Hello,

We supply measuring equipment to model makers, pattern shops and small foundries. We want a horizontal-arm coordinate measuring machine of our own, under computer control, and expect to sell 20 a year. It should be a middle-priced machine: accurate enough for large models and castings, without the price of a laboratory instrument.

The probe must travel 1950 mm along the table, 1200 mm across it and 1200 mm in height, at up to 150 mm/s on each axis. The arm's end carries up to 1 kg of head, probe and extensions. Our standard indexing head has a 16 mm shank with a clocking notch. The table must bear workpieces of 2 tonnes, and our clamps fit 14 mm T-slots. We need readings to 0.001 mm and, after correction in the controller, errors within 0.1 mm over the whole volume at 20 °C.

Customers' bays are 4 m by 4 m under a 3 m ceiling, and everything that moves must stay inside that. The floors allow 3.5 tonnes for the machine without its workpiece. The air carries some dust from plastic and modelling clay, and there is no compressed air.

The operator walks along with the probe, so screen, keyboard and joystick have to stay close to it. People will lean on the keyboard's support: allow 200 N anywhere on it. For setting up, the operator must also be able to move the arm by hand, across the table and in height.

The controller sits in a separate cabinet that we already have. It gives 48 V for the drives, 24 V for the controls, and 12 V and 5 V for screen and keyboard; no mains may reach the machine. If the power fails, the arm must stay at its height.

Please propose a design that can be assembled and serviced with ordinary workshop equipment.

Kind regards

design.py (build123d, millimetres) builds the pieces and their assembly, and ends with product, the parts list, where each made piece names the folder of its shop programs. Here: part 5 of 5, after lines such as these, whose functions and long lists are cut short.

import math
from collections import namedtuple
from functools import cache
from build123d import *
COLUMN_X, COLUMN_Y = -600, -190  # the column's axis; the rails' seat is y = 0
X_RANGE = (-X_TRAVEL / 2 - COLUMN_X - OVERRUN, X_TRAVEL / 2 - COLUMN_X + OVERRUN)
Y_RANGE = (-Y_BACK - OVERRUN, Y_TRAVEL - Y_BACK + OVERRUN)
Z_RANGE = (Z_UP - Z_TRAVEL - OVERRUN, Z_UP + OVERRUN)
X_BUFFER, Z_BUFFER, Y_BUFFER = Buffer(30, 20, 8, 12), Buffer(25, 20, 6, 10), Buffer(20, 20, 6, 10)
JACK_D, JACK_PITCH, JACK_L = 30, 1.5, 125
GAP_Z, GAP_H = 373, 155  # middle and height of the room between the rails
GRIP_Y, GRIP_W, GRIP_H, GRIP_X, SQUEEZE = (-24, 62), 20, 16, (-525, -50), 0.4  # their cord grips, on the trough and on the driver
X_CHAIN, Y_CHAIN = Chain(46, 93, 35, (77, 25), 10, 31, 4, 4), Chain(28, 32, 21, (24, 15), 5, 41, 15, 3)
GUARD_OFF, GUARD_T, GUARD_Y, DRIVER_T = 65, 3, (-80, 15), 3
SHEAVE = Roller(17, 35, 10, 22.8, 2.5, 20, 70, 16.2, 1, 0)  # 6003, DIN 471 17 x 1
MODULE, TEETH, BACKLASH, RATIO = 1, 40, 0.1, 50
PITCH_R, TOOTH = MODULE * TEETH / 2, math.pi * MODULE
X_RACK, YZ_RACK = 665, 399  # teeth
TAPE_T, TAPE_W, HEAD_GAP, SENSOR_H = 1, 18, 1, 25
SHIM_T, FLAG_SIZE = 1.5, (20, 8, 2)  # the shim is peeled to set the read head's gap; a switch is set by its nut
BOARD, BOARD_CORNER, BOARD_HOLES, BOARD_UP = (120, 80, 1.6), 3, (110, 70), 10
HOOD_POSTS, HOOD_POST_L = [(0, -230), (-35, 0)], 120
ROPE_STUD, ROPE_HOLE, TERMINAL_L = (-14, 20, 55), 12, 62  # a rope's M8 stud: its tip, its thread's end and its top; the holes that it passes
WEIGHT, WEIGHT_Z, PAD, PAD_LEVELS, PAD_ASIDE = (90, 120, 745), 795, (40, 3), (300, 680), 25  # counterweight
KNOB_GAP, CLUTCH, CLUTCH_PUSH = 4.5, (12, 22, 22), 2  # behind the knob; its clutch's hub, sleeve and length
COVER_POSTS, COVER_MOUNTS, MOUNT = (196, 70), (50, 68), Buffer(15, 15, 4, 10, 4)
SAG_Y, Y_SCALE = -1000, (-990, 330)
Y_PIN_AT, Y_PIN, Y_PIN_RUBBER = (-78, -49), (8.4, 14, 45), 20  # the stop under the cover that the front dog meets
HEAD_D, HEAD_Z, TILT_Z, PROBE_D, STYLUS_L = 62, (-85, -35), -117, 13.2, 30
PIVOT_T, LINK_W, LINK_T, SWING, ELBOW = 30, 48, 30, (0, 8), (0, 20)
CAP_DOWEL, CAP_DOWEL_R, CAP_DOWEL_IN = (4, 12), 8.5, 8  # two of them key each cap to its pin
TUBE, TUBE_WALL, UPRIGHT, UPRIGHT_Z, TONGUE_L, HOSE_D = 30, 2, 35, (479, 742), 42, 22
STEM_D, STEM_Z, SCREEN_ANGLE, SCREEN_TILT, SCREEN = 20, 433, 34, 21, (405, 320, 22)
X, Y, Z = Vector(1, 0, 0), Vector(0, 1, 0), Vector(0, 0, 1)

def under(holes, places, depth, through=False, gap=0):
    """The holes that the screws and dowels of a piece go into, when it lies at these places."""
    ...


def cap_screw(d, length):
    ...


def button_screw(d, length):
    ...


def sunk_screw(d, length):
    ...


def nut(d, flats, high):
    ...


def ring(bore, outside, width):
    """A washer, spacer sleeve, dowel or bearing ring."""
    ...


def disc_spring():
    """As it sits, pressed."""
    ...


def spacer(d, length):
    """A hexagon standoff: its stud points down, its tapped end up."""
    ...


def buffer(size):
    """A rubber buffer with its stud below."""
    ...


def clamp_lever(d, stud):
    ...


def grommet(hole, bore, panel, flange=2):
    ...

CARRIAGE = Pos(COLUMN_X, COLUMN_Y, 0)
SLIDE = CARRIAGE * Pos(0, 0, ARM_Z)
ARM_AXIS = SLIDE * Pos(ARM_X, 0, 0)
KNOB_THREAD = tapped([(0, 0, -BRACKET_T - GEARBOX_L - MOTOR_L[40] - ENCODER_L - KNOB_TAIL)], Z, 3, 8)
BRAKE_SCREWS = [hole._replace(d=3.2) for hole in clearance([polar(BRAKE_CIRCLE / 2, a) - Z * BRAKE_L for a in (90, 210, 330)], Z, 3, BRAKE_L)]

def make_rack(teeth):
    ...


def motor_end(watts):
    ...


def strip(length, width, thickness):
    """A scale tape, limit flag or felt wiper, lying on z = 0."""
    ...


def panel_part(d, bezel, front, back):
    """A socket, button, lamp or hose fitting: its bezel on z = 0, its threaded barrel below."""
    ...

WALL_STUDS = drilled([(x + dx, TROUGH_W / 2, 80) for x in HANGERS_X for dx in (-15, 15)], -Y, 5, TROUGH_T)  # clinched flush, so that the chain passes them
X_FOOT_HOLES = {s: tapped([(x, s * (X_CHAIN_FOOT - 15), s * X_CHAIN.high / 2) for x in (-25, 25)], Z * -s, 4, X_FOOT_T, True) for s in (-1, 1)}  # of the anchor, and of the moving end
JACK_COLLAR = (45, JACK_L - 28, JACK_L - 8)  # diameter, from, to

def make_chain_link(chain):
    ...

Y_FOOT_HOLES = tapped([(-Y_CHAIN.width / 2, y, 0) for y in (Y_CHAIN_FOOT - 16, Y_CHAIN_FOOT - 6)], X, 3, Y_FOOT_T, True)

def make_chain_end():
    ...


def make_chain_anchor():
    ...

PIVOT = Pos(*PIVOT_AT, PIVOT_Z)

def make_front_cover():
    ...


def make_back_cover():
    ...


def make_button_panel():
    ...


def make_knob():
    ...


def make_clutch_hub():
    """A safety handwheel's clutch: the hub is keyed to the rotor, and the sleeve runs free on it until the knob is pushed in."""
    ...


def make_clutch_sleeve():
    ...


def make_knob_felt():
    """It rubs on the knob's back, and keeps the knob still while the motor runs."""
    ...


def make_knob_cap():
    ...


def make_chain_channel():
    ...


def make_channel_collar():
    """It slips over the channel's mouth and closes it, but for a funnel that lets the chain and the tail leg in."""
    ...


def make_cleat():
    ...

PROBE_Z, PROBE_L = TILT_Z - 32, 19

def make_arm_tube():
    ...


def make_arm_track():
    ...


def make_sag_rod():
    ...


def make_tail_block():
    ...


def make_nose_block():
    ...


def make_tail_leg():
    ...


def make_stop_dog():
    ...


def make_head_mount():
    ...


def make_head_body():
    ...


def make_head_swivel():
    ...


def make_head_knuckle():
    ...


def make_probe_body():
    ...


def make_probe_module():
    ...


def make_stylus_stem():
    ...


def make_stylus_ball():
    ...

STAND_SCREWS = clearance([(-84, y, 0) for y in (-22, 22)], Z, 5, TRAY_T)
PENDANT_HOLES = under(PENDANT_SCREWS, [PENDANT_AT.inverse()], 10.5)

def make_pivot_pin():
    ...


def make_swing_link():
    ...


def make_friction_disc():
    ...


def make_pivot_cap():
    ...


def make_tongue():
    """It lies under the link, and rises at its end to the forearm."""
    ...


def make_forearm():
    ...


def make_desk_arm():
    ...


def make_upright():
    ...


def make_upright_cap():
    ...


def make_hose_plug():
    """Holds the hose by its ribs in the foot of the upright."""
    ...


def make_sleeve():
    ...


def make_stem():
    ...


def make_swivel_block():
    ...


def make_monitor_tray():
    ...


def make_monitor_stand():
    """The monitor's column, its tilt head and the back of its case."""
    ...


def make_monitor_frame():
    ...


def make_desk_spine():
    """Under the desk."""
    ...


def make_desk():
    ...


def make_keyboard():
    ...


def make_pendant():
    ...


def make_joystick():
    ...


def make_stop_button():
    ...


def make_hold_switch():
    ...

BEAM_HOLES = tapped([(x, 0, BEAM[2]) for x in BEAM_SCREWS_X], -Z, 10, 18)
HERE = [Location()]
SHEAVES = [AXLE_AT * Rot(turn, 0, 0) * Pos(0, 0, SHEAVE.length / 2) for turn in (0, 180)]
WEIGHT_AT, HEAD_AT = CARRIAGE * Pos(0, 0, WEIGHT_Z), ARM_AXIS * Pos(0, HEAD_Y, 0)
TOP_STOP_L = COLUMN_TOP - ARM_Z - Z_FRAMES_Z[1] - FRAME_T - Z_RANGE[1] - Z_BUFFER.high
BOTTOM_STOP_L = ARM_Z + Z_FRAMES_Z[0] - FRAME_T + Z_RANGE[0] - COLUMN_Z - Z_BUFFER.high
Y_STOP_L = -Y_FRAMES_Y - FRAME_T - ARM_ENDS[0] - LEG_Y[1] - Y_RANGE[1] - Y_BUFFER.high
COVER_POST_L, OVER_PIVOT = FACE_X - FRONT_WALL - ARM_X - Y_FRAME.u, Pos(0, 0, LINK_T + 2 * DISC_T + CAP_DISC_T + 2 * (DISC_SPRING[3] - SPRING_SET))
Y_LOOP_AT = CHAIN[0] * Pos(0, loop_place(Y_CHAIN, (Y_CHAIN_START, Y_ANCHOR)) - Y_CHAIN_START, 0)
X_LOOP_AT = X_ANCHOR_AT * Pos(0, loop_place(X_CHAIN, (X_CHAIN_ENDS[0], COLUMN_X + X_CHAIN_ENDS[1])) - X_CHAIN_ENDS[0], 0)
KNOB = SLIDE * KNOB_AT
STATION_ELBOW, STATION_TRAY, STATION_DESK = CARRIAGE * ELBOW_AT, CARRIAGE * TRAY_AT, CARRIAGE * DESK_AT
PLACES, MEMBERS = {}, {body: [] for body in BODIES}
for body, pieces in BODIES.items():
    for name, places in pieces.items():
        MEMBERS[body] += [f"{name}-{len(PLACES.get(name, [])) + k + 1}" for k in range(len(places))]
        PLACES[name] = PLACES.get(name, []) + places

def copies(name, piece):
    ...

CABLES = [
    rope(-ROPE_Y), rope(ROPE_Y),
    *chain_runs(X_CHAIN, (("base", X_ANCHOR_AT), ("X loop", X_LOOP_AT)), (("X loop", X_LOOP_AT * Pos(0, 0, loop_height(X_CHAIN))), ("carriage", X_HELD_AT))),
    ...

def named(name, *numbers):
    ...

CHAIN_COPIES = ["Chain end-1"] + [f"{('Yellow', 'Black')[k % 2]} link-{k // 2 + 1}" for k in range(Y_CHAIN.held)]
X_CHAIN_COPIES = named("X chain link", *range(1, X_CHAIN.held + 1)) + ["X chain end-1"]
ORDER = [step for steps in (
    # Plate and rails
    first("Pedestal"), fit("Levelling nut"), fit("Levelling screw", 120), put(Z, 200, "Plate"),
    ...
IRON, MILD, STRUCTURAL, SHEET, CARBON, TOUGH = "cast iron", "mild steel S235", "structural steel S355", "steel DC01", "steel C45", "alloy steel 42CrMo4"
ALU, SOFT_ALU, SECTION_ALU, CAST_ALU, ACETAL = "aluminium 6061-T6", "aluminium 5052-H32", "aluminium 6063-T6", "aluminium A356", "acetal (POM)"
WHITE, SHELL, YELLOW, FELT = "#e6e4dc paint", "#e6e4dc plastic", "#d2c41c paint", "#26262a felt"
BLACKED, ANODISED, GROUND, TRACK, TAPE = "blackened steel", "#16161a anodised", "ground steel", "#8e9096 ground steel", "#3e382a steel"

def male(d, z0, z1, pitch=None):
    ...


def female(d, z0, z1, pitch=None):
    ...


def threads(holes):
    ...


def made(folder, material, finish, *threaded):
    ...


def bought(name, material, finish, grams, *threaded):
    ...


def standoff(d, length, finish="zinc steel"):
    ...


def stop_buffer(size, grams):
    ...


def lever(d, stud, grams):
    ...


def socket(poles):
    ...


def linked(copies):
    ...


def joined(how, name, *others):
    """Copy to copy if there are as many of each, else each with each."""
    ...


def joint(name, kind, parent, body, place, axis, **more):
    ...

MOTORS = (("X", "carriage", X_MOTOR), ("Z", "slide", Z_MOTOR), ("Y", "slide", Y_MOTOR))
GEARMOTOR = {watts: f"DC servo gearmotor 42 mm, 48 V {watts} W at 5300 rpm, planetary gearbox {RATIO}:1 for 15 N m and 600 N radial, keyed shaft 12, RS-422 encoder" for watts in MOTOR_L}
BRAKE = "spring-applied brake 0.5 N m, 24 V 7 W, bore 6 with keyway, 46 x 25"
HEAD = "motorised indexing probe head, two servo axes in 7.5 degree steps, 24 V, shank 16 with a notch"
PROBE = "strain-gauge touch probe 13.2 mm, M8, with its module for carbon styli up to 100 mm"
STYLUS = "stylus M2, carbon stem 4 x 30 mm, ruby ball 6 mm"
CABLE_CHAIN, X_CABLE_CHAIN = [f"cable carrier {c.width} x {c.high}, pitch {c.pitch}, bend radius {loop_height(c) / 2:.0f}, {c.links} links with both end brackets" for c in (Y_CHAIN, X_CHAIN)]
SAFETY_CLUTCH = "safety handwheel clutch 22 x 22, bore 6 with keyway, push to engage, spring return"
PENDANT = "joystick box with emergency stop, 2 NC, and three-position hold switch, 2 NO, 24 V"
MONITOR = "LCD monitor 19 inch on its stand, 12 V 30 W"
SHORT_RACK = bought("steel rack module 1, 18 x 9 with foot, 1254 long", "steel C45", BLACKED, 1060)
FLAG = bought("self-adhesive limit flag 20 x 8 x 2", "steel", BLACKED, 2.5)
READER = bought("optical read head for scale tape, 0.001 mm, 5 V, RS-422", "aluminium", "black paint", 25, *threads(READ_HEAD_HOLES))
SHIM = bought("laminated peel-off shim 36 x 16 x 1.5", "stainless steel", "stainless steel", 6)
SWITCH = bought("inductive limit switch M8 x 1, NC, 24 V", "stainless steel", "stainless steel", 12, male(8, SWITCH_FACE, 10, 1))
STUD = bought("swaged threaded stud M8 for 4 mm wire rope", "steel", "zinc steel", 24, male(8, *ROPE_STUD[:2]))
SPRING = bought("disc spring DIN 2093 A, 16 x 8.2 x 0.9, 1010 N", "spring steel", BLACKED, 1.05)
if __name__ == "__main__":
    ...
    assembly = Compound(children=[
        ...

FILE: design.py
        *copies("Outer stop", spacer(6, Y_STOP_L)),  # Outer stop
        *copies("Inner stop", ring(*Y_PIN)),  # Inner stop
        *copies("Inner stop rubber", ring(Y_PIN[1] - SQUEEZE, Y_PIN_RUBBER, Y_PIN[2])),  # Inner stop rubber
        *copies("Inner stop washer", ring(8.4, 16, 1.6)),  # Inner stop washer
        *copies("Inner stop screw", cap_screw(8, 60)),  # Inner stop screw
        *copies("Y buffer", buffer(Y_BUFFER)),  # Y buffer
        *copies("Chain channel", make_chain_channel()),  # Chain channel
        *copies("Channel collar", make_channel_collar()),  # Channel collar
        *copies("Chain anchor", make_chain_anchor()),  # Chain anchor
        *copies("Chain anchor screw", button_screw(3, 8)),  # Chain anchor screw
        *copies("Cleat", make_cleat()),  # Cleat
        *copies("Cleat top screw", cap_screw(5, 16)),  # Cleat top screw
        *copies("Cleat side screw", cap_screw(4, 10)),  # Cleat side screw
        *copies("Cover spacer", spacer(5, COVER_POST_L)),  # Cover spacer
        *copies("Front cover", make_front_cover()),  # Front cover
        *copies("Front cover screw", button_screw(5, 12)),  # Front cover screw
        *copies("Cover mount", buffer(MOUNT)),  # Cover mount
        *copies("Back cover", make_back_cover()),  # Back cover
        *copies("Cover washer", ring(4.2, 9, 1.5)),  # Cover washer
        *copies("Back cover screw", button_screw(4, 8)),  # Back cover screw
        *copies("Button panel", make_button_panel()),  # Button panel
        *copies("Halt button", panel_part(22, 36, 8, 30)),  # Halt button
        *copies("Release button", panel_part(22, 25, 2.5, 30)),  # Release button
        *copies("Ready lamp", panel_part(22, 26, 4, 30)),  # Ready lamp
        *copies("Button nut", nut(22, 25, 4)),  # Button nut
        *copies("Knob", make_knob()),  # Knob
        *copies("Knob screw", cap_screw(3, 10)),  # Knob screw
        *copies("Knob cap", make_knob_cap()),  # Knob cap
        *copies("Knob felt", make_knob_felt()),  # Knob felt
        *copies("Clutch hub", make_clutch_hub()),  # Clutch hub
        *copies("Clutch sleeve", make_clutch_sleeve()),  # Clutch sleeve
        *copies("Arm tube", make_arm_tube()),  # Arm tube
        *copies("Arm track", make_arm_track()),  # Arm track
        *copies("Y rack", make_rack(YZ_RACK)),  # Y rack
        *copies("Y rack screw", cap_screw(3, 8)),  # Y rack screw
        *copies("Y scale", strip(Y_SCALE[1] - Y_SCALE[0], TAPE_W, TAPE_T)),  # Y scale
        *copies("Y limit flag", strip(*FLAG_SIZE)),  # Y limit flag
        *copies("Stop dog", make_stop_dog()),  # Stop dog
        *copies("Dog screw", sunk_screw(3, 25)),  # Dog screw
        *copies("Sag rod", make_sag_rod()),  # Sag rod
        *copies("Sag screw", button_screw(5, 45)),  # Sag screw
        *copies("Tail block", make_tail_block()),  # Tail block
        *copies("Nose block", make_nose_block()),  # Nose block
        *copies("Arm end screw", button_screw(4, 10)),  # Arm end screw
        *copies("Earth screw", button_screw(5, 8)),  # Earth screw
        *copies("Tail leg", make_tail_leg()),  # Tail leg
        *copies("Leg screw", cap_screw(5, 70)),  # Leg screw
        *copies("Chain end", make_chain_end()),  # Chain end
        *copies("Chain end screw", cap_screw(3, 8)),  # Chain end screw
        *copies("Yellow link", make_chain_link(Y_CHAIN)),  # Yellow link
        *copies("Black link", make_chain_link(Y_CHAIN)),  # Black link
        *copies("Head mount", make_head_mount()),  # Head mount
        *copies("Mount screw", cap_screw(5, 20)),  # Mount screw
        *copies("Shank lever", clamp_lever(6, 25)),  # Shank lever
        *copies("Head body", make_head_body()),  # Head body
        *copies("Head swivel", make_head_swivel()),  # Head swivel
        *copies("Head knuckle", make_head_knuckle()),  # Head knuckle
        *copies("Probe body", make_probe_body()),  # Probe body
        *copies("Probe module", make_probe_module()),  # Probe module
        *copies("Stylus stem", make_stylus_stem()),  # Stylus stem
        *copies("Stylus ball", make_stylus_ball()),  # Stylus ball
        *copies("Swing link", make_swing_link()),  # Swing link
        *copies("Tongue", make_tongue()),  # Tongue
        *copies("Elbow stop pin", ring(0, 10, 20)),  # Elbow stop pin
        *copies("Elbow pin", make_pivot_pin()),  # Elbow pin
        *copies("Elbow friction disc", make_friction_disc()),  # Elbow friction disc
        *copies("Elbow cap", make_pivot_cap()),  # Elbow cap
        *copies("Elbow cap dowel", ring(0, *CAP_DOWEL)),  # Elbow cap dowel
        *copies("Elbow disc spring", disc_spring()),  # Elbow disc spring
        *copies("Elbow screw", cap_screw(8, 20)),  # Elbow screw
        *copies("Forearm", make_forearm()),  # Forearm
        *copies("Upright", make_upright()),  # Upright
        *copies("Hose plug", make_hose_plug()),  # Hose plug
        *copies("Lead grommet", grommet(20, 15, TUBE_WALL)),  # Lead grommet
        *copies("Upright cap", make_upright_cap()),  # Upright cap
        *copies("Desk arm", make_desk_arm()),  # Desk arm
        *copies("Sleeve", make_sleeve()),  # Sleeve
        *copies("Stem", make_stem()),  # Stem
        *copies("Stem lever", clamp_lever(6, 20)),  # Stem lever
        *copies("Desk spine", make_desk_spine()),  # Desk spine
        *copies("Desk", make_desk()),  # Desk
        *copies("Keyboard", make_keyboard()),  # Keyboard
        *copies("Joystick box", make_pendant()),  # Joystick box
        *copies("Joystick", make_joystick()),  # Joystick
        *copies("Emergency stop", make_stop_button()),  # Emergency stop
        *copies("Hold switch", make_hold_switch()),  # Hold switch
        *copies("Joystick box screw", button_screw(4, 12)),  # Joystick box screw
        *copies("Swivel block", make_swivel_block()),  # Swivel block
        *copies("Swivel screw", cap_screw(8, 50)),  # Swivel screw
        *copies("Monitor tray", make_monitor_tray()),  # Monitor tray
        *copies("Tray screw", sunk_screw(6, 20)),  # Tray screw
        *copies("Monitor stand", make_monitor_stand()),  # Monitor stand
        *copies("Stand screw", cap_screw(5, 16)),  # Stand screw
        *copies("Monitor frame", make_monitor_frame()),  # Monitor frame
        *copies("Monitor glass", strip(SCREEN[0] - 33, SCREEN[1] - 39, 2)),  # Monitor glass
    ])

    product = {
        "name": "Horizontal-arm coordinate measuring machine",
        "yearly": 20,
        "pieces": {
            "Plate": made("plate", IRON, "grey cast iron"),
            "Pedestal": made("pedestal", IRON, "#b9c4dc paint"),
            "Levelling screw": made("levelling_screw", CARBON, BLACKED, male(JACK_D, 0, JACK_COLLAR[1] - 4, JACK_PITCH)),
            "Levelling nut": bought("hexagon nut DIN 934 M30 x 1.5", "steel", "zinc steel", 215, female(JACK_D, 0, 24, JACK_PITCH)),
            "Upper rail": made("upper_rail", CARBON, GROUND),
            "Upper rail screw": {"bought": "ISO4762 M8x35"},
            "Upper rail dowel": {"bought": "ISO2338 10x45"},
            "Screw mask": bought("flexible magnet strip 25 x 2, 2500 long", "ferrite magnet", "#3e382a plastic", 450),
            "Rail carrier": made("rail_carrier", MILD, "black paint"),
            "Lower rail": made("lower_rail", CARBON, GROUND),
            "Lower rail dowel": {"bought": "ISO2338 10x100"},
            "Rail strip": made("rail_strip", MILD, "#22221e paint"),
            "Lower rail screw": {"bought": "ISO4762 M8x100"},
            "X rack": bought("steel rack module 1, 18 x 9 with foot, 2089 long", CARBON, BLACKED, 1770),
            "X rack screw": {"bought": "ISO4762 M3x8"},
            "X scale": bought("optical scale tape on an 18 mm carrier, 0.001 mm, 2500 long", "steel", GROUND, 350),
            "X limit flag": FLAG,
            "Trough": made("trough", SHEET, "#1c221e paint"),
            "Hanger stud": {"bought": "STUD M5x15"},
            "Hanger nut": {"bought": "ISO7040 M5"},
            "Trough stud": {"bought": "STUD M4x25"},
            "Trough grip": made("cord_grip", "PETG", "black plastic"),
            "Trough grip nut": {"bought": "ISO10511 M4"},
            "X chain anchor": bought(X_CABLE_CHAIN, "PA6", "black plastic", 55, *threads(X_FOOT_HOLES[-1])),
            "X anchor screw": {"bought": "ISO7380 M4x6"},
            "Trough hanger": made("trough_hanger", MILD, "#1c221e paint"),
            "Hanger screw": {"bought": "ISO4762 M6x16"},
            "Base socket": socket("18 poles and earth, 8 A"),
            "Slide feedback socket": socket("26 poles, 1 A"),
            "X power socket": socket("8 poles and earth, 8 A"),
            "X feedback socket": socket("12 poles, 1 A"),
            "Head socket": socket("17 poles, 3 A"),
            "Station socket": socket("26 poles with the key turned, 3 A"),
            "Socket nut": bought("panel nut M20 x 1.5", "brass", "nickel", 6, female(20, 0, 4, 1.5)),
            "Stop plate": made("stop_plate", MILD, "#8c9090 paint"),
            "Stop spacer": bought("spacer sleeve 10.5 x 20 x 30", "steel", "zinc steel", 54),
            "Stop screw": {"bought": "ISO4762 M10x60"},
            "X buffer": stop_buffer(X_BUFFER, 32),
            "Sphere stand": bought("reference sphere 30 mm on a stand, M12", "steel", BLACKED, 1800, male(12, -16, 0)),
            "Reference sphere": bought("reference sphere 30 mm on a stand, M12", "ceramic", "white", 55),
            "Fixture beam": bought("perforated fixture beam 75 x 55 x 1440", "aluminium", "#d2d2c8 anodised aluminium", 14200, *threads(BEAM_HOLES)) | {"prop": True},
            "Beam screw": {"bought": "ISO4762 M10x16", "finish": BLACKED, "prop": True},
            "Fixture rail": bought("fixture rail 60 x 55 x 860", "aluminium", "aluminium", 7300) | {"prop": True},
            "Workpiece": bought("customer's plastic model", "ABS", "#c01818 plastic", 2600) | {"prop": True},
            "Carriage": made("carriage", IRON, WHITE),
            "Roller block": made("roller_block", ALU, "aluminium"),
            "Block screw": {"bought": "ISO4762 M10x80"},
            "Block dowel": {"bought": "ISO2338 8x20"},

            "X roller pin": made("large_pin", TOUGH, "steel"),
            "X roller": bought("track roller LR5203, 17 x 47 x 17.5, two rows of balls, thick crowned outer ring, sealed", "steel", GROUND, 170),
            "X roller clip": bought("shaft circlip DIN 471 17 x 1, groove 16.2 x 1.1", "spring steel", BLACKED, 0.8) | {"flexible": True},
            "X pin screw": {"bought": "ISO4026 M8x12"},
            "Guard spacer": standoff(6, GUARD_OFF),
            "End guard": made("end_guard", SHEET, WHITE),
            "Guard wiper": made("guard_wiper", "felt", FELT),
            "Guard screw": {"bought": "ISO7380 M6x12"},
            "Rail wiper": made("rail_wiper", "felt", FELT),
            "X motor bracket": made("x_motor_bracket", ALU, "aluminium"),
            "X bracket screw": {"bought": "ISO4762 M8x70"},
            "X motor": bought(GEARMOTOR[100], "steel", "#303034 paint", 980),
            "X motor screw": {"bought": "ISO4762 M3x12"},
            "X gearbox output": bought(GEARMOTOR[100], "steel", "steel", 70),
            "X rotor": bought(GEARMOTOR[100], "steel", "copper", 190),
            "X pinion": made("pinion", TOUGH, "steel"),
            "X pinion screw": {"bought": "ISO4026 M4x5"},
            "X sensor plate": made("sensor_plate", MILD, "zinc steel"),
            "X sensor screw": {"bought": "ISO4762 M4x10"},
            "X read head": READER,
            "X shim": SHIM,
            "X read head screw": {"bought": "ISO4762 M3x10"},
            "X limit switch": SWITCH,
            "X switch nut": {"bought": "ISO4035 M8x1"},
            "Carriage board": made("carriage_board", "FR4", "green"),
            "Carriage board spacer": standoff(3, BOARD_UP),
            "Carriage board screw": {"bought": "ISO4762 M3x6"},
            "Cable driver": made("cable_driver", SHEET, "zinc steel"),
            "Driver screw": {"bought": "ISO4762 M6x12"},
            "Driver stud": {"bought": "STUD M4x25"},
            "Driver grip": made("cord_grip", "PETG", "black plastic"),
            "Driver grip nut": {"bought": "ISO10511 M4"},
            "X chain end": bought(X_CABLE_CHAIN, "PA6", "black plastic", 55, *threads(X_FOOT_HOLES[1])),
            "X chain end screw": {"bought": "ISO7380 M4x8"},
            "X chain link": bought(X_CABLE_CHAIN, "PA6", "black plastic", 40),
            "Terminal box": made("terminal_box", SHEET, WHITE),
            "Box screw": {"bought": "ISO7380 M5x8"},
            "Board nut": {"bought": "ISO10511 M3"},
            "Monitor outlet": bought("panel socket M12 with its plug, 2 poles, 12 V 4 A, keyed", "PA6", "black plastic", 14, male(12, -10, 0, 1)),
            "Outlet nut": bought("panel nut M12 x 1", "brass", "nickel", 1.4, female(12, 0, 3, 1)),
            "Hose fitting": bought("conduit fitting M25 x 1.5", "PA6", "black plastic", 20, male(25, -10, 0, 1.5)),
            "Hose nut": bought("gland nut M25 x 1.5", "PA6", "black plastic", 3, female(25, 0, 5, 1.5)),
            "Column foot": made("column_foot", STRUCTURAL, WHITE),
            "Column bolt": {"bought": "ISO4762 M12x40"},
            "Column dowel": {"bought": "ISO2338 8x28"},
            "Column tube": made("column_tube", STRUCTURAL, "#d6d4cc paint"),
            "Column track": made("column_track", CARBON, TRACK),
            "Z rack": SHORT_RACK,
            "Z rack screw": {"bought": "ISO4762 M3x8"},
            "Z scale": bought("optical scale tape on an 18 mm carrier, 0.001 mm, 1600 long", "steel", TAPE, 225),
            "Z limit flag": FLAG,
            "Bottom stop": standoff(6, BOTTOM_STOP_L, BLACKED),
            "Top stop": standoff(6, TOP_STOP_L, BLACKED),
            "Z buffer": stop_buffer(Z_BUFFER, 20),
            "Column plug": made("column_plug", ALU, "aluminium"),
            "Plug screw": {"bought": "ISO7380 M6x16"},
            "Cap plate": made("cap_plate", ALU, WHITE),
            "Cap screw": {"bought": "ISO4762 M8x45"},
            "Pulley block": made("pulley_block", ALU, "aluminium"),
            "Pulley block screw": {"bought": "ISO4762 M8x100"},
            "Axle": made("axle", TOUGH, "steel"),
            "Axle screw": {"bought": "ISO4026 M6x12"},
            "Pulley inner ring": {"bought": "BEARING 6003"},
            "Pulley clip": bought("shaft circlip DIN 471 17 x 1, groove 16.2 x 1.1", "spring steel", BLACKED, 0.8) | {"flexible": True},
            "Hood spacer": standoff(5, HOOD_POST_L),
            "Hood": made("hood", "ABS", SHELL),
            "Hood washer": bought("rubber washer 5.2 x 12 x 1.5", "rubber", "grey rubber", 0.2),
            "Hood screw": {"bought": "ISO7380 M5x12"},
            "Brace foot": made("brace_foot", MILD, WHITE),
            "Brace screw": {"bought": "ISO4762 M8x25"},
            "Brace": made("brace", MILD, WHITE),
            "Brace plug": made("brace_plug", MILD, WHITE),
            "Brace adjuster": made("brace_adjuster", CARBON, BLACKED, male(16, -78, -52), male(12, 4, 48)),
            "Adjuster washer": {"bought": "ISO7089 M12"},
            "Adjuster nut": {"bought": "ISO4032 M12"},
            "Post foot": made("post_foot", MILD, WHITE),
            "Post screw": {"bought": "ISO4762 M8x25"},
            "Cable post": made("cable_post", MILD, WHITE),
            "Post head": made("post_head", MILD, WHITE),
            "Post grip": made("conduit_grip", "PETG", "black plastic"),
            "Post grip screw": {"bought": "ISO7380 M5x25"},
            "Pivot bracket": made("pivot_bracket", STRUCTURAL, WHITE),
            "Pivot screw": {"bought": "ISO4762 M10x30"},
            "Swing stop pin": {"bought": "ISO2338 10x20"},
            "Swing pin": made("pivot_pin", CARBON, "steel"),
            "Swing friction disc": made("friction_disc", ACETAL, "white plastic"),
            "Swing cap": made("pivot_cap", MILD, WHITE),
            "Swing cap dowel": {"bought": "ISO2338 4x12"},
            "Swing disc spring": SPRING,
            "Swing lever": lever(8, 20, 80),
            "Side block": made("side_block", MILD, WHITE),
            "Side block screw": {"bought": "ISO4762 M8x70"},
            "Side pin": made("side_pin", MILD, "steel"),
            "Side sleeve": made("sleeve", MILD, WHITE),
            "Side arm": made("desk_arm", MILD, WHITE),
            "Side lever": lever(6, 16, 37),
            "Pulley": made("pulley", CARBON, "steel"),
            "Pulley outer ring": {"bought": "BEARING 6003"},
            "Counterweight": made("counterweight", MILD, "grey paint"),
            "Weight pad": made("weight_pad", ACETAL, "white plastic"),
            "Pad screw": {"bought": "ISO10642 M4x10"},
            "Weight terminal": STUD,
            "Rope nut": {"bought": "ISO4032 M8"},
            "Slide body": made("slide_body", CAST_ALU, "cast aluminium"),
            "Z frame": made("z_frame", ALU, "aluminium"),
            "Y frame": made("y_frame", ALU, "aluminium"),
            "Frame screw": {"bought": "ISO4762 M8x60"},
            "Frame dowel": {"bought": "ISO2338 6x30"},
            "Roller pin": made("small_pin", TOUGH, "steel"),
            "Roller": {"bought": "BEARING 6000"},
            "Roller clip": bought("shaft circlip DIN 471 10 x 1, groove 9.6 x 1.1", "spring steel", BLACKED, 0.4) | {"flexible": True},
            "Pin screw": {"bought": "ISO4026 M5x10"},
            "Z wiper": made("z_wiper", "felt", FELT),
            "Y wiper": made("y_wiper", "felt", FELT),
            "Slide terminal": bought("swivel rope tensioner 20 x 62, stud M8 and socket M8", "steel", BLACKED, 140, male(8, -12, 0), female(8, TERMINAL_L - 30, TERMINAL_L)),
            "Rope stud": STUD,
            "Slide grip": made("conduit_grip", "PETG", "black plastic"),
            "Slide grip screw": {"bought": "ISO7380 M5x25"},
            "Z motor bracket": made("motor_bracket", ALU, "aluminium"),
            "Z bracket screw": {"bought": "ISO4017 M6x20"},
            "Z motor": bought(GEARMOTOR[60], "steel", "#303034 paint", 900, *threads(under(BRAKE_SCREWS, [Pos(0, 0, motor_end(60))], 6))),
            "Z motor screw": {"bought": "ISO4762 M3x12"},
            "Z gearbox output": bought(GEARMOTOR[60], "steel", "steel", 70),
            "Z rotor": bought(GEARMOTOR[60], "steel", "copper", 160),
            "Z pinion": made("pinion", TOUGH, "steel"),
            "Z pinion screw": {"bought": "ISO4026 M4x5"},
            "Brake": bought(BRAKE, "steel", "zinc steel", 180),
            "Brake screw": {"bought": "ISO4762 M3x30"},
            "Brake disc": bought(BRAKE, "steel", "black", 13),
            "Y motor bracket": made("motor_bracket", ALU, "aluminium"),
            "Y bracket screw": {"bought": "ISO4017 M6x20"},
            "Y motor": bought(GEARMOTOR[40], "steel", "#303034 paint", 800),
            "Y motor screw": {"bought": "ISO4762 M3x12"},
            "Y gearbox output": bought(GEARMOTOR[40], "steel", "steel", 70),
            "Y rotor": bought(GEARMOTOR[40], "steel", "copper", 140, *threads(KNOB_THREAD)),
            "Y pinion": made("pinion", TOUGH, "steel"),
            "Y pinion screw": {"bought": "ISO4026 M4x5"},
            "Z sensor plate": made("sensor_plate", MILD, "zinc steel"),
            "Z sensor screw": {"bought": "ISO4762 M4x10"},
            "Z read head": READER,
            "Z shim": SHIM,
            "Z read head screw": {"bought": "ISO4762 M3x10"},
            "Z limit switch": SWITCH,
            "Z switch nut": {"bought": "ISO4035 M8x1"},
            "Y sensor bracket": made("sensor_bracket", SHEET, "zinc steel"),
            "Y sensor screw": {"bought": "ISO7380 M4x10"},
            "Y read head": READER,
            "Y shim": SHIM,
            "Y read head screw": {"bought": "ISO4762 M3x10"},
            "Y limit switch": SWITCH,
            "Y switch nut": {"bought": "ISO4035 M8x1"},
            "Slide board": made("slide_board", "FR4", "green"),
            "Slide board spacer": standoff(3, BOARD_UP),
            "Slide board screw": {"bought": "ISO4762 M3x6"},
            "Outer stop": standoff(6, Y_STOP_L, BLACKED),
            "Inner stop": bought("spacer sleeve 8.4 x 14 x 45", "steel", "zinc steel", 35),
            "Inner stop rubber": bought("rubber sleeve 13.6 x 20 x 45", "rubber", "black rubber", 9),
            "Inner stop washer": {"bought": "ISO7089 M8"},
            "Inner stop screw": {"bought": "ISO4762 M8x60"},
            "Y buffer": stop_buffer(Y_BUFFER, 13),
            "Chain channel": made("chain_channel", SECTION_ALU, WHITE),
            "Channel collar": made("channel_collar", "PETG", "black plastic"),
            "Chain anchor": bought(CABLE_CHAIN, "PA6", "black plastic", 8, *threads(Y_FOOT_HOLES)),
            "Chain anchor screw": {"bought": "ISO7380 M3x8"},
            "Cleat": made("cleat", SECTION_ALU, "aluminium"),
            "Cleat top screw": {"bought": "ISO4762 M5x16"},
            "Cleat side screw": {"bought": "ISO4762 M4x10"},
            "Cover spacer": standoff(5, COVER_POST_L),
            "Front cover": made("front_cover", "ABS", SHELL),
            "Front cover screw": {"bought": "ISO7380 M5x12"},
            "Cover mount": bought("rubber buffer mount 15 x 15 M4, stud 10 mm and tapped hole", "rubber", "black rubber", 7, male(4, -MOUNT.stud, 0), female(4, MOUNT.high - MOUNT.tapped, MOUNT.high)),
            "Back cover": made("back_cover", "ABS", SHELL),
            "Cover washer": bought("rubber washer 4.2 x 9 x 1.5", "rubber", "grey rubber", 0.1),
            "Back cover screw": {"bought": "ISO7380 M4x8"},
            "Button panel": made("button_panel", SOFT_ALU, "#c8c6c6 anodised aluminium"),
            "Halt button": bought("stop push button 22 mm, red, 2 NC, 24 V 5 A", "PA6", "#b03048 plastic", 35, male(22, -20, 0, 1)),
            "Release button": bought("panel push button 22 mm, momentary, 24 V 5 A", "stainless steel", "stainless steel", 34, male(22, -16, 0, 1)),
            "Ready lamp": bought("panel lamp 22 mm, LED, 24 V", "PA6", "grey plastic", 18, male(22, -20, 0, 1)),
            "Button nut": bought("panel nut M22 x 1", "brass", "nickel", 5, female(22, 0, 4, 1)),
            "Knob": made("knob", ALU, ANODISED),
            "Knob screw": {"bought": "ISO4762 M3x10"},
            "Knob cap": made("knob_cap", SOFT_ALU, "aluminium"),
            "Knob felt": made("knob_felt", "felt", FELT),
            "Clutch hub": bought(SAFETY_CLUTCH, "steel", BLACKED, 17),
            "Clutch sleeve": bought(SAFETY_CLUTCH, "steel", BLACKED, 40),
            "Arm tube": made("arm_tube", STRUCTURAL, WHITE),
            "Arm track": made("arm_track", CARBON, TRACK),
            "Y rack": SHORT_RACK,
            "Y rack screw": {"bought": "ISO4762 M3x8"},
            "Y scale": bought("optical scale tape on an 18 mm carrier, 0.001 mm, 1320 long", "steel", TAPE, 185),
            "Y limit flag": FLAG,
            "Stop dog": made("stop_dog", MILD, BLACKED),
            "Dog screw": {"bought": "ISO10642 M3x25"},
            "Sag rod": made("sag_rod", TOUGH, "steel"),
            "Sag screw": {"bought": "ISO7380 M5x45"},
            "Tail block": made("tail_block", ALU, YELLOW),
            "Nose block": made("nose_block", ALU, "#e4e4e8 anodised aluminium"),
            "Arm end screw": {"bought": "ISO7380 M4x10"},
            "Earth screw": {"bought": "ISO7380 M5x8"},
            "Tail leg": made("tail_leg", ALU, YELLOW),
            "Leg screw": {"bought": "ISO4762 M5x70"},
            "Chain end": bought(CABLE_CHAIN, "PA6", "black plastic", 6),
            "Chain end screw": {"bought": "ISO4762 M3x8"},
            "Yellow link": bought(CABLE_CHAIN, "PA6", "#c8c030 plastic", 8),
            "Black link": bought(CABLE_CHAIN, "PA6", "black plastic", 8),
            "Head mount": made("head_mount", ALU, ANODISED),
            "Mount screw": {"bought": "ISO4762 M5x20"},
            "Shank lever": lever(6, 25, 39),
            "Head body": bought(HEAD, "aluminium", "black paint", 380),
            "Head swivel": bought(HEAD, "aluminium", "#22222a paint", 170),
            "Head knuckle": bought(HEAD, "aluminium", "#3a3a40 paint", 100, female(8, PROBE_Z, PROBE_Z + 8)),
            "Probe body": bought(PROBE, "stainless steel", "stainless steel", 13, male(8, 0, 5)),
            "Probe module": bought(PROBE, "stainless steel", "stainless steel", 9, female(2, -PROBE_L, 5 - PROBE_L)),
            "Stylus stem": bought(STYLUS, "carbon fibre", "black", 1.1, male(2, 0, 3)),
            "Stylus ball": bought(STYLUS, "ruby", "#b01030 glass", 0.4),
            "Swing link": made("swing_link", MILD, WHITE),
            "Tongue": made("tongue", STRUCTURAL, WHITE),
            "Elbow stop pin": {"bought": "ISO2338 10x20"},
            "Elbow pin": made("pivot_pin", CARBON, "steel"),
            "Elbow friction disc": made("friction_disc", ACETAL, "white plastic"),
            "Elbow cap": made("pivot_cap", MILD, WHITE),
            "Elbow cap dowel": {"bought": "ISO2338 4x12"},
            "Elbow disc spring": SPRING,
            "Elbow screw": {"bought": "ISO4762 M8x20"},
            "Forearm": made("forearm", MILD, WHITE),
            "Upright": made("upright", MILD, WHITE),
            "Hose plug": made("hose_plug", "PETG", "black plastic"),
            "Lead grommet": bought("rubber grommet for a 20 mm hole, 20 x 15, 2 mm panel", "rubber", "black rubber", 2),
            "Upright cap": made("upright_cap", MILD, WHITE),
            "Desk arm": made("desk_arm", MILD, WHITE),
            "Sleeve": made("sleeve", MILD, WHITE),
            "Stem": made("stem", MILD, "#55524c steel"),
            "Stem lever": lever(6, 20, 38),
            "Desk spine": made("desk_spine", MILD, WHITE),
            "Desk": made("desk", SHEET, WHITE),
            "Keyboard": bought("keyboard 480 x 170, 5 V", "ABS", "#d8d0a8 plastic", 900),
            "Joystick box": bought(PENDANT, "ABS", "#b4bab8 plastic", 600, *threads(PENDANT_HOLES)),
            "Joystick": bought(PENDANT, "rubber", "black rubber", 40),
            "Emergency stop": bought(PENDANT, "PA6", "#d8781c plastic", 20),
            "Hold switch": bought(PENDANT, "PA6", "black plastic", 15),
            "Joystick box screw": {"bought": "ISO7380 M4x12"},
            "Swivel block": made("swivel_block", ALU, ANODISED),
            "Swivel screw": {"bought": "ISO4762 M8x50"},
            "Monitor tray": made("monitor_tray", SOFT_ALU, "#d0d0d2 paint"),
            "Tray screw": {"bought": "ISO10642 M6x20"},
            "Monitor stand": bought(MONITOR, "ABS", "#161a2c plastic", 2600, *threads(under(STAND_SCREWS, HERE, 10))),
            "Stand screw": {"bought": "ISO4762 M5x16"},
            "Monitor frame": bought(MONITOR, "ABS", "#b8bccc plastic", 2200),
            "Monitor glass": bought(MONITOR, "glass", "#585a54 plastic", 500),
        },
        "tolerances": {
            # These dowels' holes are drilled and reamed through both pieces, while they are bolted together and clocked true; the pairs are numbered.
            "together": [["Upper rail", "Plate"], ["Lower rail", "Rail carrier"], ["Lower rail", "Plate"], ["Rail carrier", "Plate"], ["Z frame", "Slide body"], ["Y frame", "Slide body"]],
        },
        "bodies": MEMBERS,
        # Set screws, the sag screw and the knob's screw go in with thread locker, and the knob's clutch with retaining compound.
        # The tracks are bonded with epoxy to their tube's milled faces, and then ground on it, all four in one set-up.
        "joins": [
            *joined("rests", "Levelling nut", "Pedestal"), *joined("rests", "Plate", "Levelling screw"), *joined("rests", "Fixture beam", "Plate"), *joined("rests", "Fixture rail", "Plate"), *joined("rests", "Workpiece", "Fixture rail"), *joined("rests", "Keyboard", "Desk"),
            *joined("weld", "Column tube", "Column foot"), *joined("weld", "Brace", "Brace foot", "Brace plug"), *joined("weld", "Cable post", "Post foot", "Post head"),
            *joined("weld", "Forearm", "Tongue"), *joined("weld", "Upright", "Forearm", "Upright cap", "Desk arm"), *joined("weld", "Desk arm", "Sleeve"),
            *joined("weld", "Desk spine", "Desk", "Stem"), *joined("weld", "Side arm", "Side sleeve"), *joined("weld", "Side block", "Side pin"),
            *joined("magnet", "Upper rail", "Screw mask"), *joined("glue", "Upper rail", "X scale"), *joined("glue", "X scale", "X limit flag"), *joined("glue", "Column tube", "Column track", "Z scale"), *joined("glue", "Z scale", "Z limit flag"),
            *joined("glue", "Arm tube", "Arm track", "Y scale", "Nose block"), *joined("glue", "Y scale", "Y limit flag"), *joined("glue", "Carriage", "Rail wiper"), *joined("glue", "End guard", "Guard wiper"),
            *joined("glue", "Z frame", "Z wiper"), *joined("glue", "Y frame", "Y wiper"), *joined("glue", "Chain channel", "Channel collar"), *joined("glue", "Knob", "Knob cap", "Clutch sleeve"), *joined("glue", "Front cover", "Knob felt"), *joined("glue", "Upright", "Hose plug"),
            *joined("press", "X roller", "X roller pin"), *joined("press", "Roller", "Roller pin"), *joined("press", "Axle", "Pulley inner ring"), *joined("press", "Pulley", "Pulley outer ring"),
            *joined("press", "Pivot bracket", "Swing pin", "Swing stop pin"), *joined("press", "Tongue", "Elbow pin", "Elbow stop pin"),
            *joined("press", "Cable driver", "Driver stud"), *[["Trough-2", stud, "press"] for stud in named("Trough stud")],
            *[[f"Trough-{k // len(WALL_STUDS) + 1}", stud, "press"] for k, stud in enumerate(named("Hanger stud"))],
            *joined("press", "Carriage", "Block dowel", "Column dowel"), *joined("press", "Slide body", "Frame dowel"), *joined("press", "Plate", "Upper rail dowel", "Lower rail dowel"),
            *joined("press", "Swing pin", "Swing cap dowel"), *joined("press", "Elbow pin", "Elbow cap dowel"),
            *linked(CHAIN_COPIES), *linked(MEMBERS["Y loop"]), *linked(X_CHAIN_COPIES), *linked(MEMBERS["X loop"]),
        ],
        "joints": [
            joint("X", "slide", "base", "carriage", CARRIAGE * Pos(0, -COLUMN_Y, GAP_Z), X, range=X_RANGE),
            # A stylus that points down touches the plate at the bottom of Z, and the probe's signal stops the axis, as at any contact.
            joint("Z", "slide", "carriage", "slide", SLIDE, Z, range=Z_RANGE),
            joint("Y", "slide", "slide", "arm", ARM_AXIS, Y, range=Y_RANGE),
            joint("B", "hinge", "arm", "head swivel", HEAD_AT * Pos(0, 0, HEAD_Z[0]), Z, range=(-180, 180)),
            joint("A", "hinge", "head swivel", "probe", HEAD_AT * Pos(0, 0, TILT_Z), X, range=(0, 105)),
            *[joint(f"{axis} {part}", "hinge", body, f"{axis} {part}", motor, Z) for axis, body, motor in MOTORS for part in ("pinion", "rotor")],
            joint("counterweight", "slide", "carriage", "counterweight", WEIGHT_AT * Pos(0, 0, sum(PAD_LEVELS) / 2), Z, range=(-Z_RANGE[1], -Z_RANGE[0])),
            joint("X loop", "slide", "base", "X loop", X_LOOP_AT, Y, range=[end / 2 for end in X_RANGE], lifts_off=True),
            joint("Y loop", "slide", "slide", "Y loop", Y_LOOP_AT, Y, range=[end / 2 for end in Y_RANGE], lifts_off=True),
            joint("knob", "hinge", "Y rotor", "knob", KNOB * Pos(0, 0, CLUTCH[2] / 2), Z),
            *[joint(f"pulley {k}", "hinge", "carriage", f"pulley {k}", at * Pos(0, 0, SHEAVE.width / 2), Z) for k, at in enumerate(SHEAVES, 1)],
            # The stops of swing and elbow keep the station clear of slide, channel and arm at every height.
            joint("swing", "hinge", "carriage", "swing link", CARRIAGE * PIVOT, Z, range=SWING, holds_by=["Swing friction disc-2", "Swing link-1"]),
            joint("elbow", "hinge", "swing link", "station", STATION_ELBOW, Z, range=ELBOW, holds_by=["Elbow friction disc-2", "Swing link-1"]),
        ],
        "stops": [
            *[{"joint": "X", "at": end, "between": [f"Roller block-{3 - k}", f"X buffer-{k}"]} for k, end in enumerate(X_RANGE, 1)],
            *[{"joint": "Z", "at": end, "between": [f"Z frame-{3 - k}", f"Z buffer-{k}"]} for k, end in enumerate(Z_RANGE, 1)],
            {"joint": "Y", "at": Y_RANGE[0], "between": ["Stop dog-2", "Inner stop rubber-1"]},
            {"joint": "Y", "at": Y_RANGE[1], "between": ["Tail leg-1", "Y buffer-1"]},  # the dog under the tail meets nothing here
            *[{"joint": "swing", "at": end, "between": ["Swing link-1", "Swing stop pin-1"]} for end in SWING],
            *[{"joint": "elbow", "at": end, "between": ["Elbow stop pin-1", "Swing link-1"]} for end in ELBOW],
        ],
        "couples": [
            *[{"follows": f"{axis} pinion", "drive": axis, "ratio": sign * math.degrees(1 / PITCH_R), "between": [f"{axis} pinion-1", f"{axis} rack-1"]} for axis, sign in (("X", -1), ("Z", -1), ("Y", 1))],
            *[{"follows": f"{axis} rotor", "drive": f"{axis} pinion", "ratio": RATIO, "between": [f"{axis} rotor-1", f"{axis} gearbox output-1"], "unit": True} for axis in "XZY"],
            {"follows": "counterweight", "drive": "Z", "ratio": -1, "cable": True},
            *[{"follows": f"{axis} loop", "drive": axis, "ratio": 0.5, "cable": True} for axis in "XY"],
        ],
        # 100, 60 and 40 W at 5300 rpm are 0.18, 0.108 and 0.072 N m; through 50:1 at 85 % and the 40 mm pinion, 383, 230 and 153 N. The amplifiers allow 1.5 times the rated current.
        "drives": [
            {"joint": "X", "by": ["X motor-1", "X rotor-1"], "rated": 380, "peak": 570, "speed": 150},
            {"joint": "Z", "by": ["Z motor-1", "Z rotor-1"], "rated": 230, "peak": 345, "speed": 150, "brake": True},
            {"joint": "Y", "by": ["Y motor-1", "Y rotor-1"], "rated": 150, "peak": 225, "speed": 150},
            {"joint": "B", "by": ["Head body-1", "Head swivel-1"], "rated": 0.45, "peak": 0.45, "speed": 45, "brake": True},
            {"joint": "A", "by": ["Head swivel-1", "Head knuckle-1"], "rated": 0.45, "peak": 0.45, "speed": 45, "brake": True},
        ],
        "tools": [{"on": "Nose block-1", "at": list(HEAD_AT.position), "payload_kg": 1}, {"on": "Stylus stem-1", "at": list(PLACES["Stylus ball"][0].position), "payload_kg": 0.1}],
        "carries": [{"on": ["Plate-1"], "newtons": 20000}],
        # Supply, from the controller's cabinet through six sockets, no two of which take the same plug; no mains reaches the machine:
        #   Base socket, 18 poles: Y and Z motors 4, 24 V 2, brake 2, limit switches 4, halt button 4, release buttons 2. Slide feedback socket, 26 poles: 10 pairs and their ground.
        #   X power socket, 8 poles: motor 2, 24 V 2, limit switches 2. X feedback socket, 12 poles: 5 pairs and their ground. Screens end on the sockets' shells.
        #   48 V, 8 A peak: three servo amplifiers. X motor 3.9 A peak by its power trunk and the carriage board; Z motor 2.4 A and Y motor 1.6 A by the slide's power trunk and the slide board.
        #   24 V, 2 A, fused at 1 A on each board: limit switches, buttons and lamp, each on its own lead; the brake, 0.3 A, from the stop relay's output by the slide's power trunk.
        #   5 V, 0.5 A, from each board's regulator: read heads and motor encoders, whose pulses go to the counters as RS-422 pairs, by screened leads and the feedback trunks.
        #   24 V, 1.5 A, from the head controller: both head motors and the probe's contact, by the head cable, unbroken. The earth screw in the tail block bonds its screen, with no tag drawn
        #   12 V, 2.5 A, and 5 V, 0.5 A: monitor, keyboard and joystick box, by the station cable.
        #   The halt button on the slide and the emergency stop on the joystick box open both channels of the stop relay, which cuts the 48 V and lets the brake close.
        #   The hold switch on the joystick box, in two channels by the station cable, enables the three amplifiers only while it is held in its middle position; otherwise they are off and Z's brake is closed, unless Z's release button opens it.
        #   While a release button is held, the amplifier of Y or of Z is off and Z's brake is open, so that the axis can be moved by hand.
        "cables": CABLES,
        "order": ORDER,
        "show": [
            {"move": {"X": -15, "Y": 489, "Z": -330}, "seconds": 1.2},
            {"move": {"Z": -390}, "seconds": 0.4},
            {"move": {"Z": -270}, "seconds": 0.4},
            {"move": {"X": 1200, "Y": 200, "Z": 300, "A": 90, "B": 90}, "seconds": 1.6},
            {"move": {"X": -320, "Y": 130, "Z": -668}, "seconds": 1.8},
            {"move": {"X": -336.9}, "seconds": 0.3},
            {"move": {"X": 0, "Y": 0, "Z": 0, "A": 0, "B": 0}, "seconds": 1.2},
        ],
        "spec": {"grams": 3400000, "volts": 48, "loads": [{"on": "Desk-1", "newtons": 200, "way": [0, 0, -1]}]},
    }
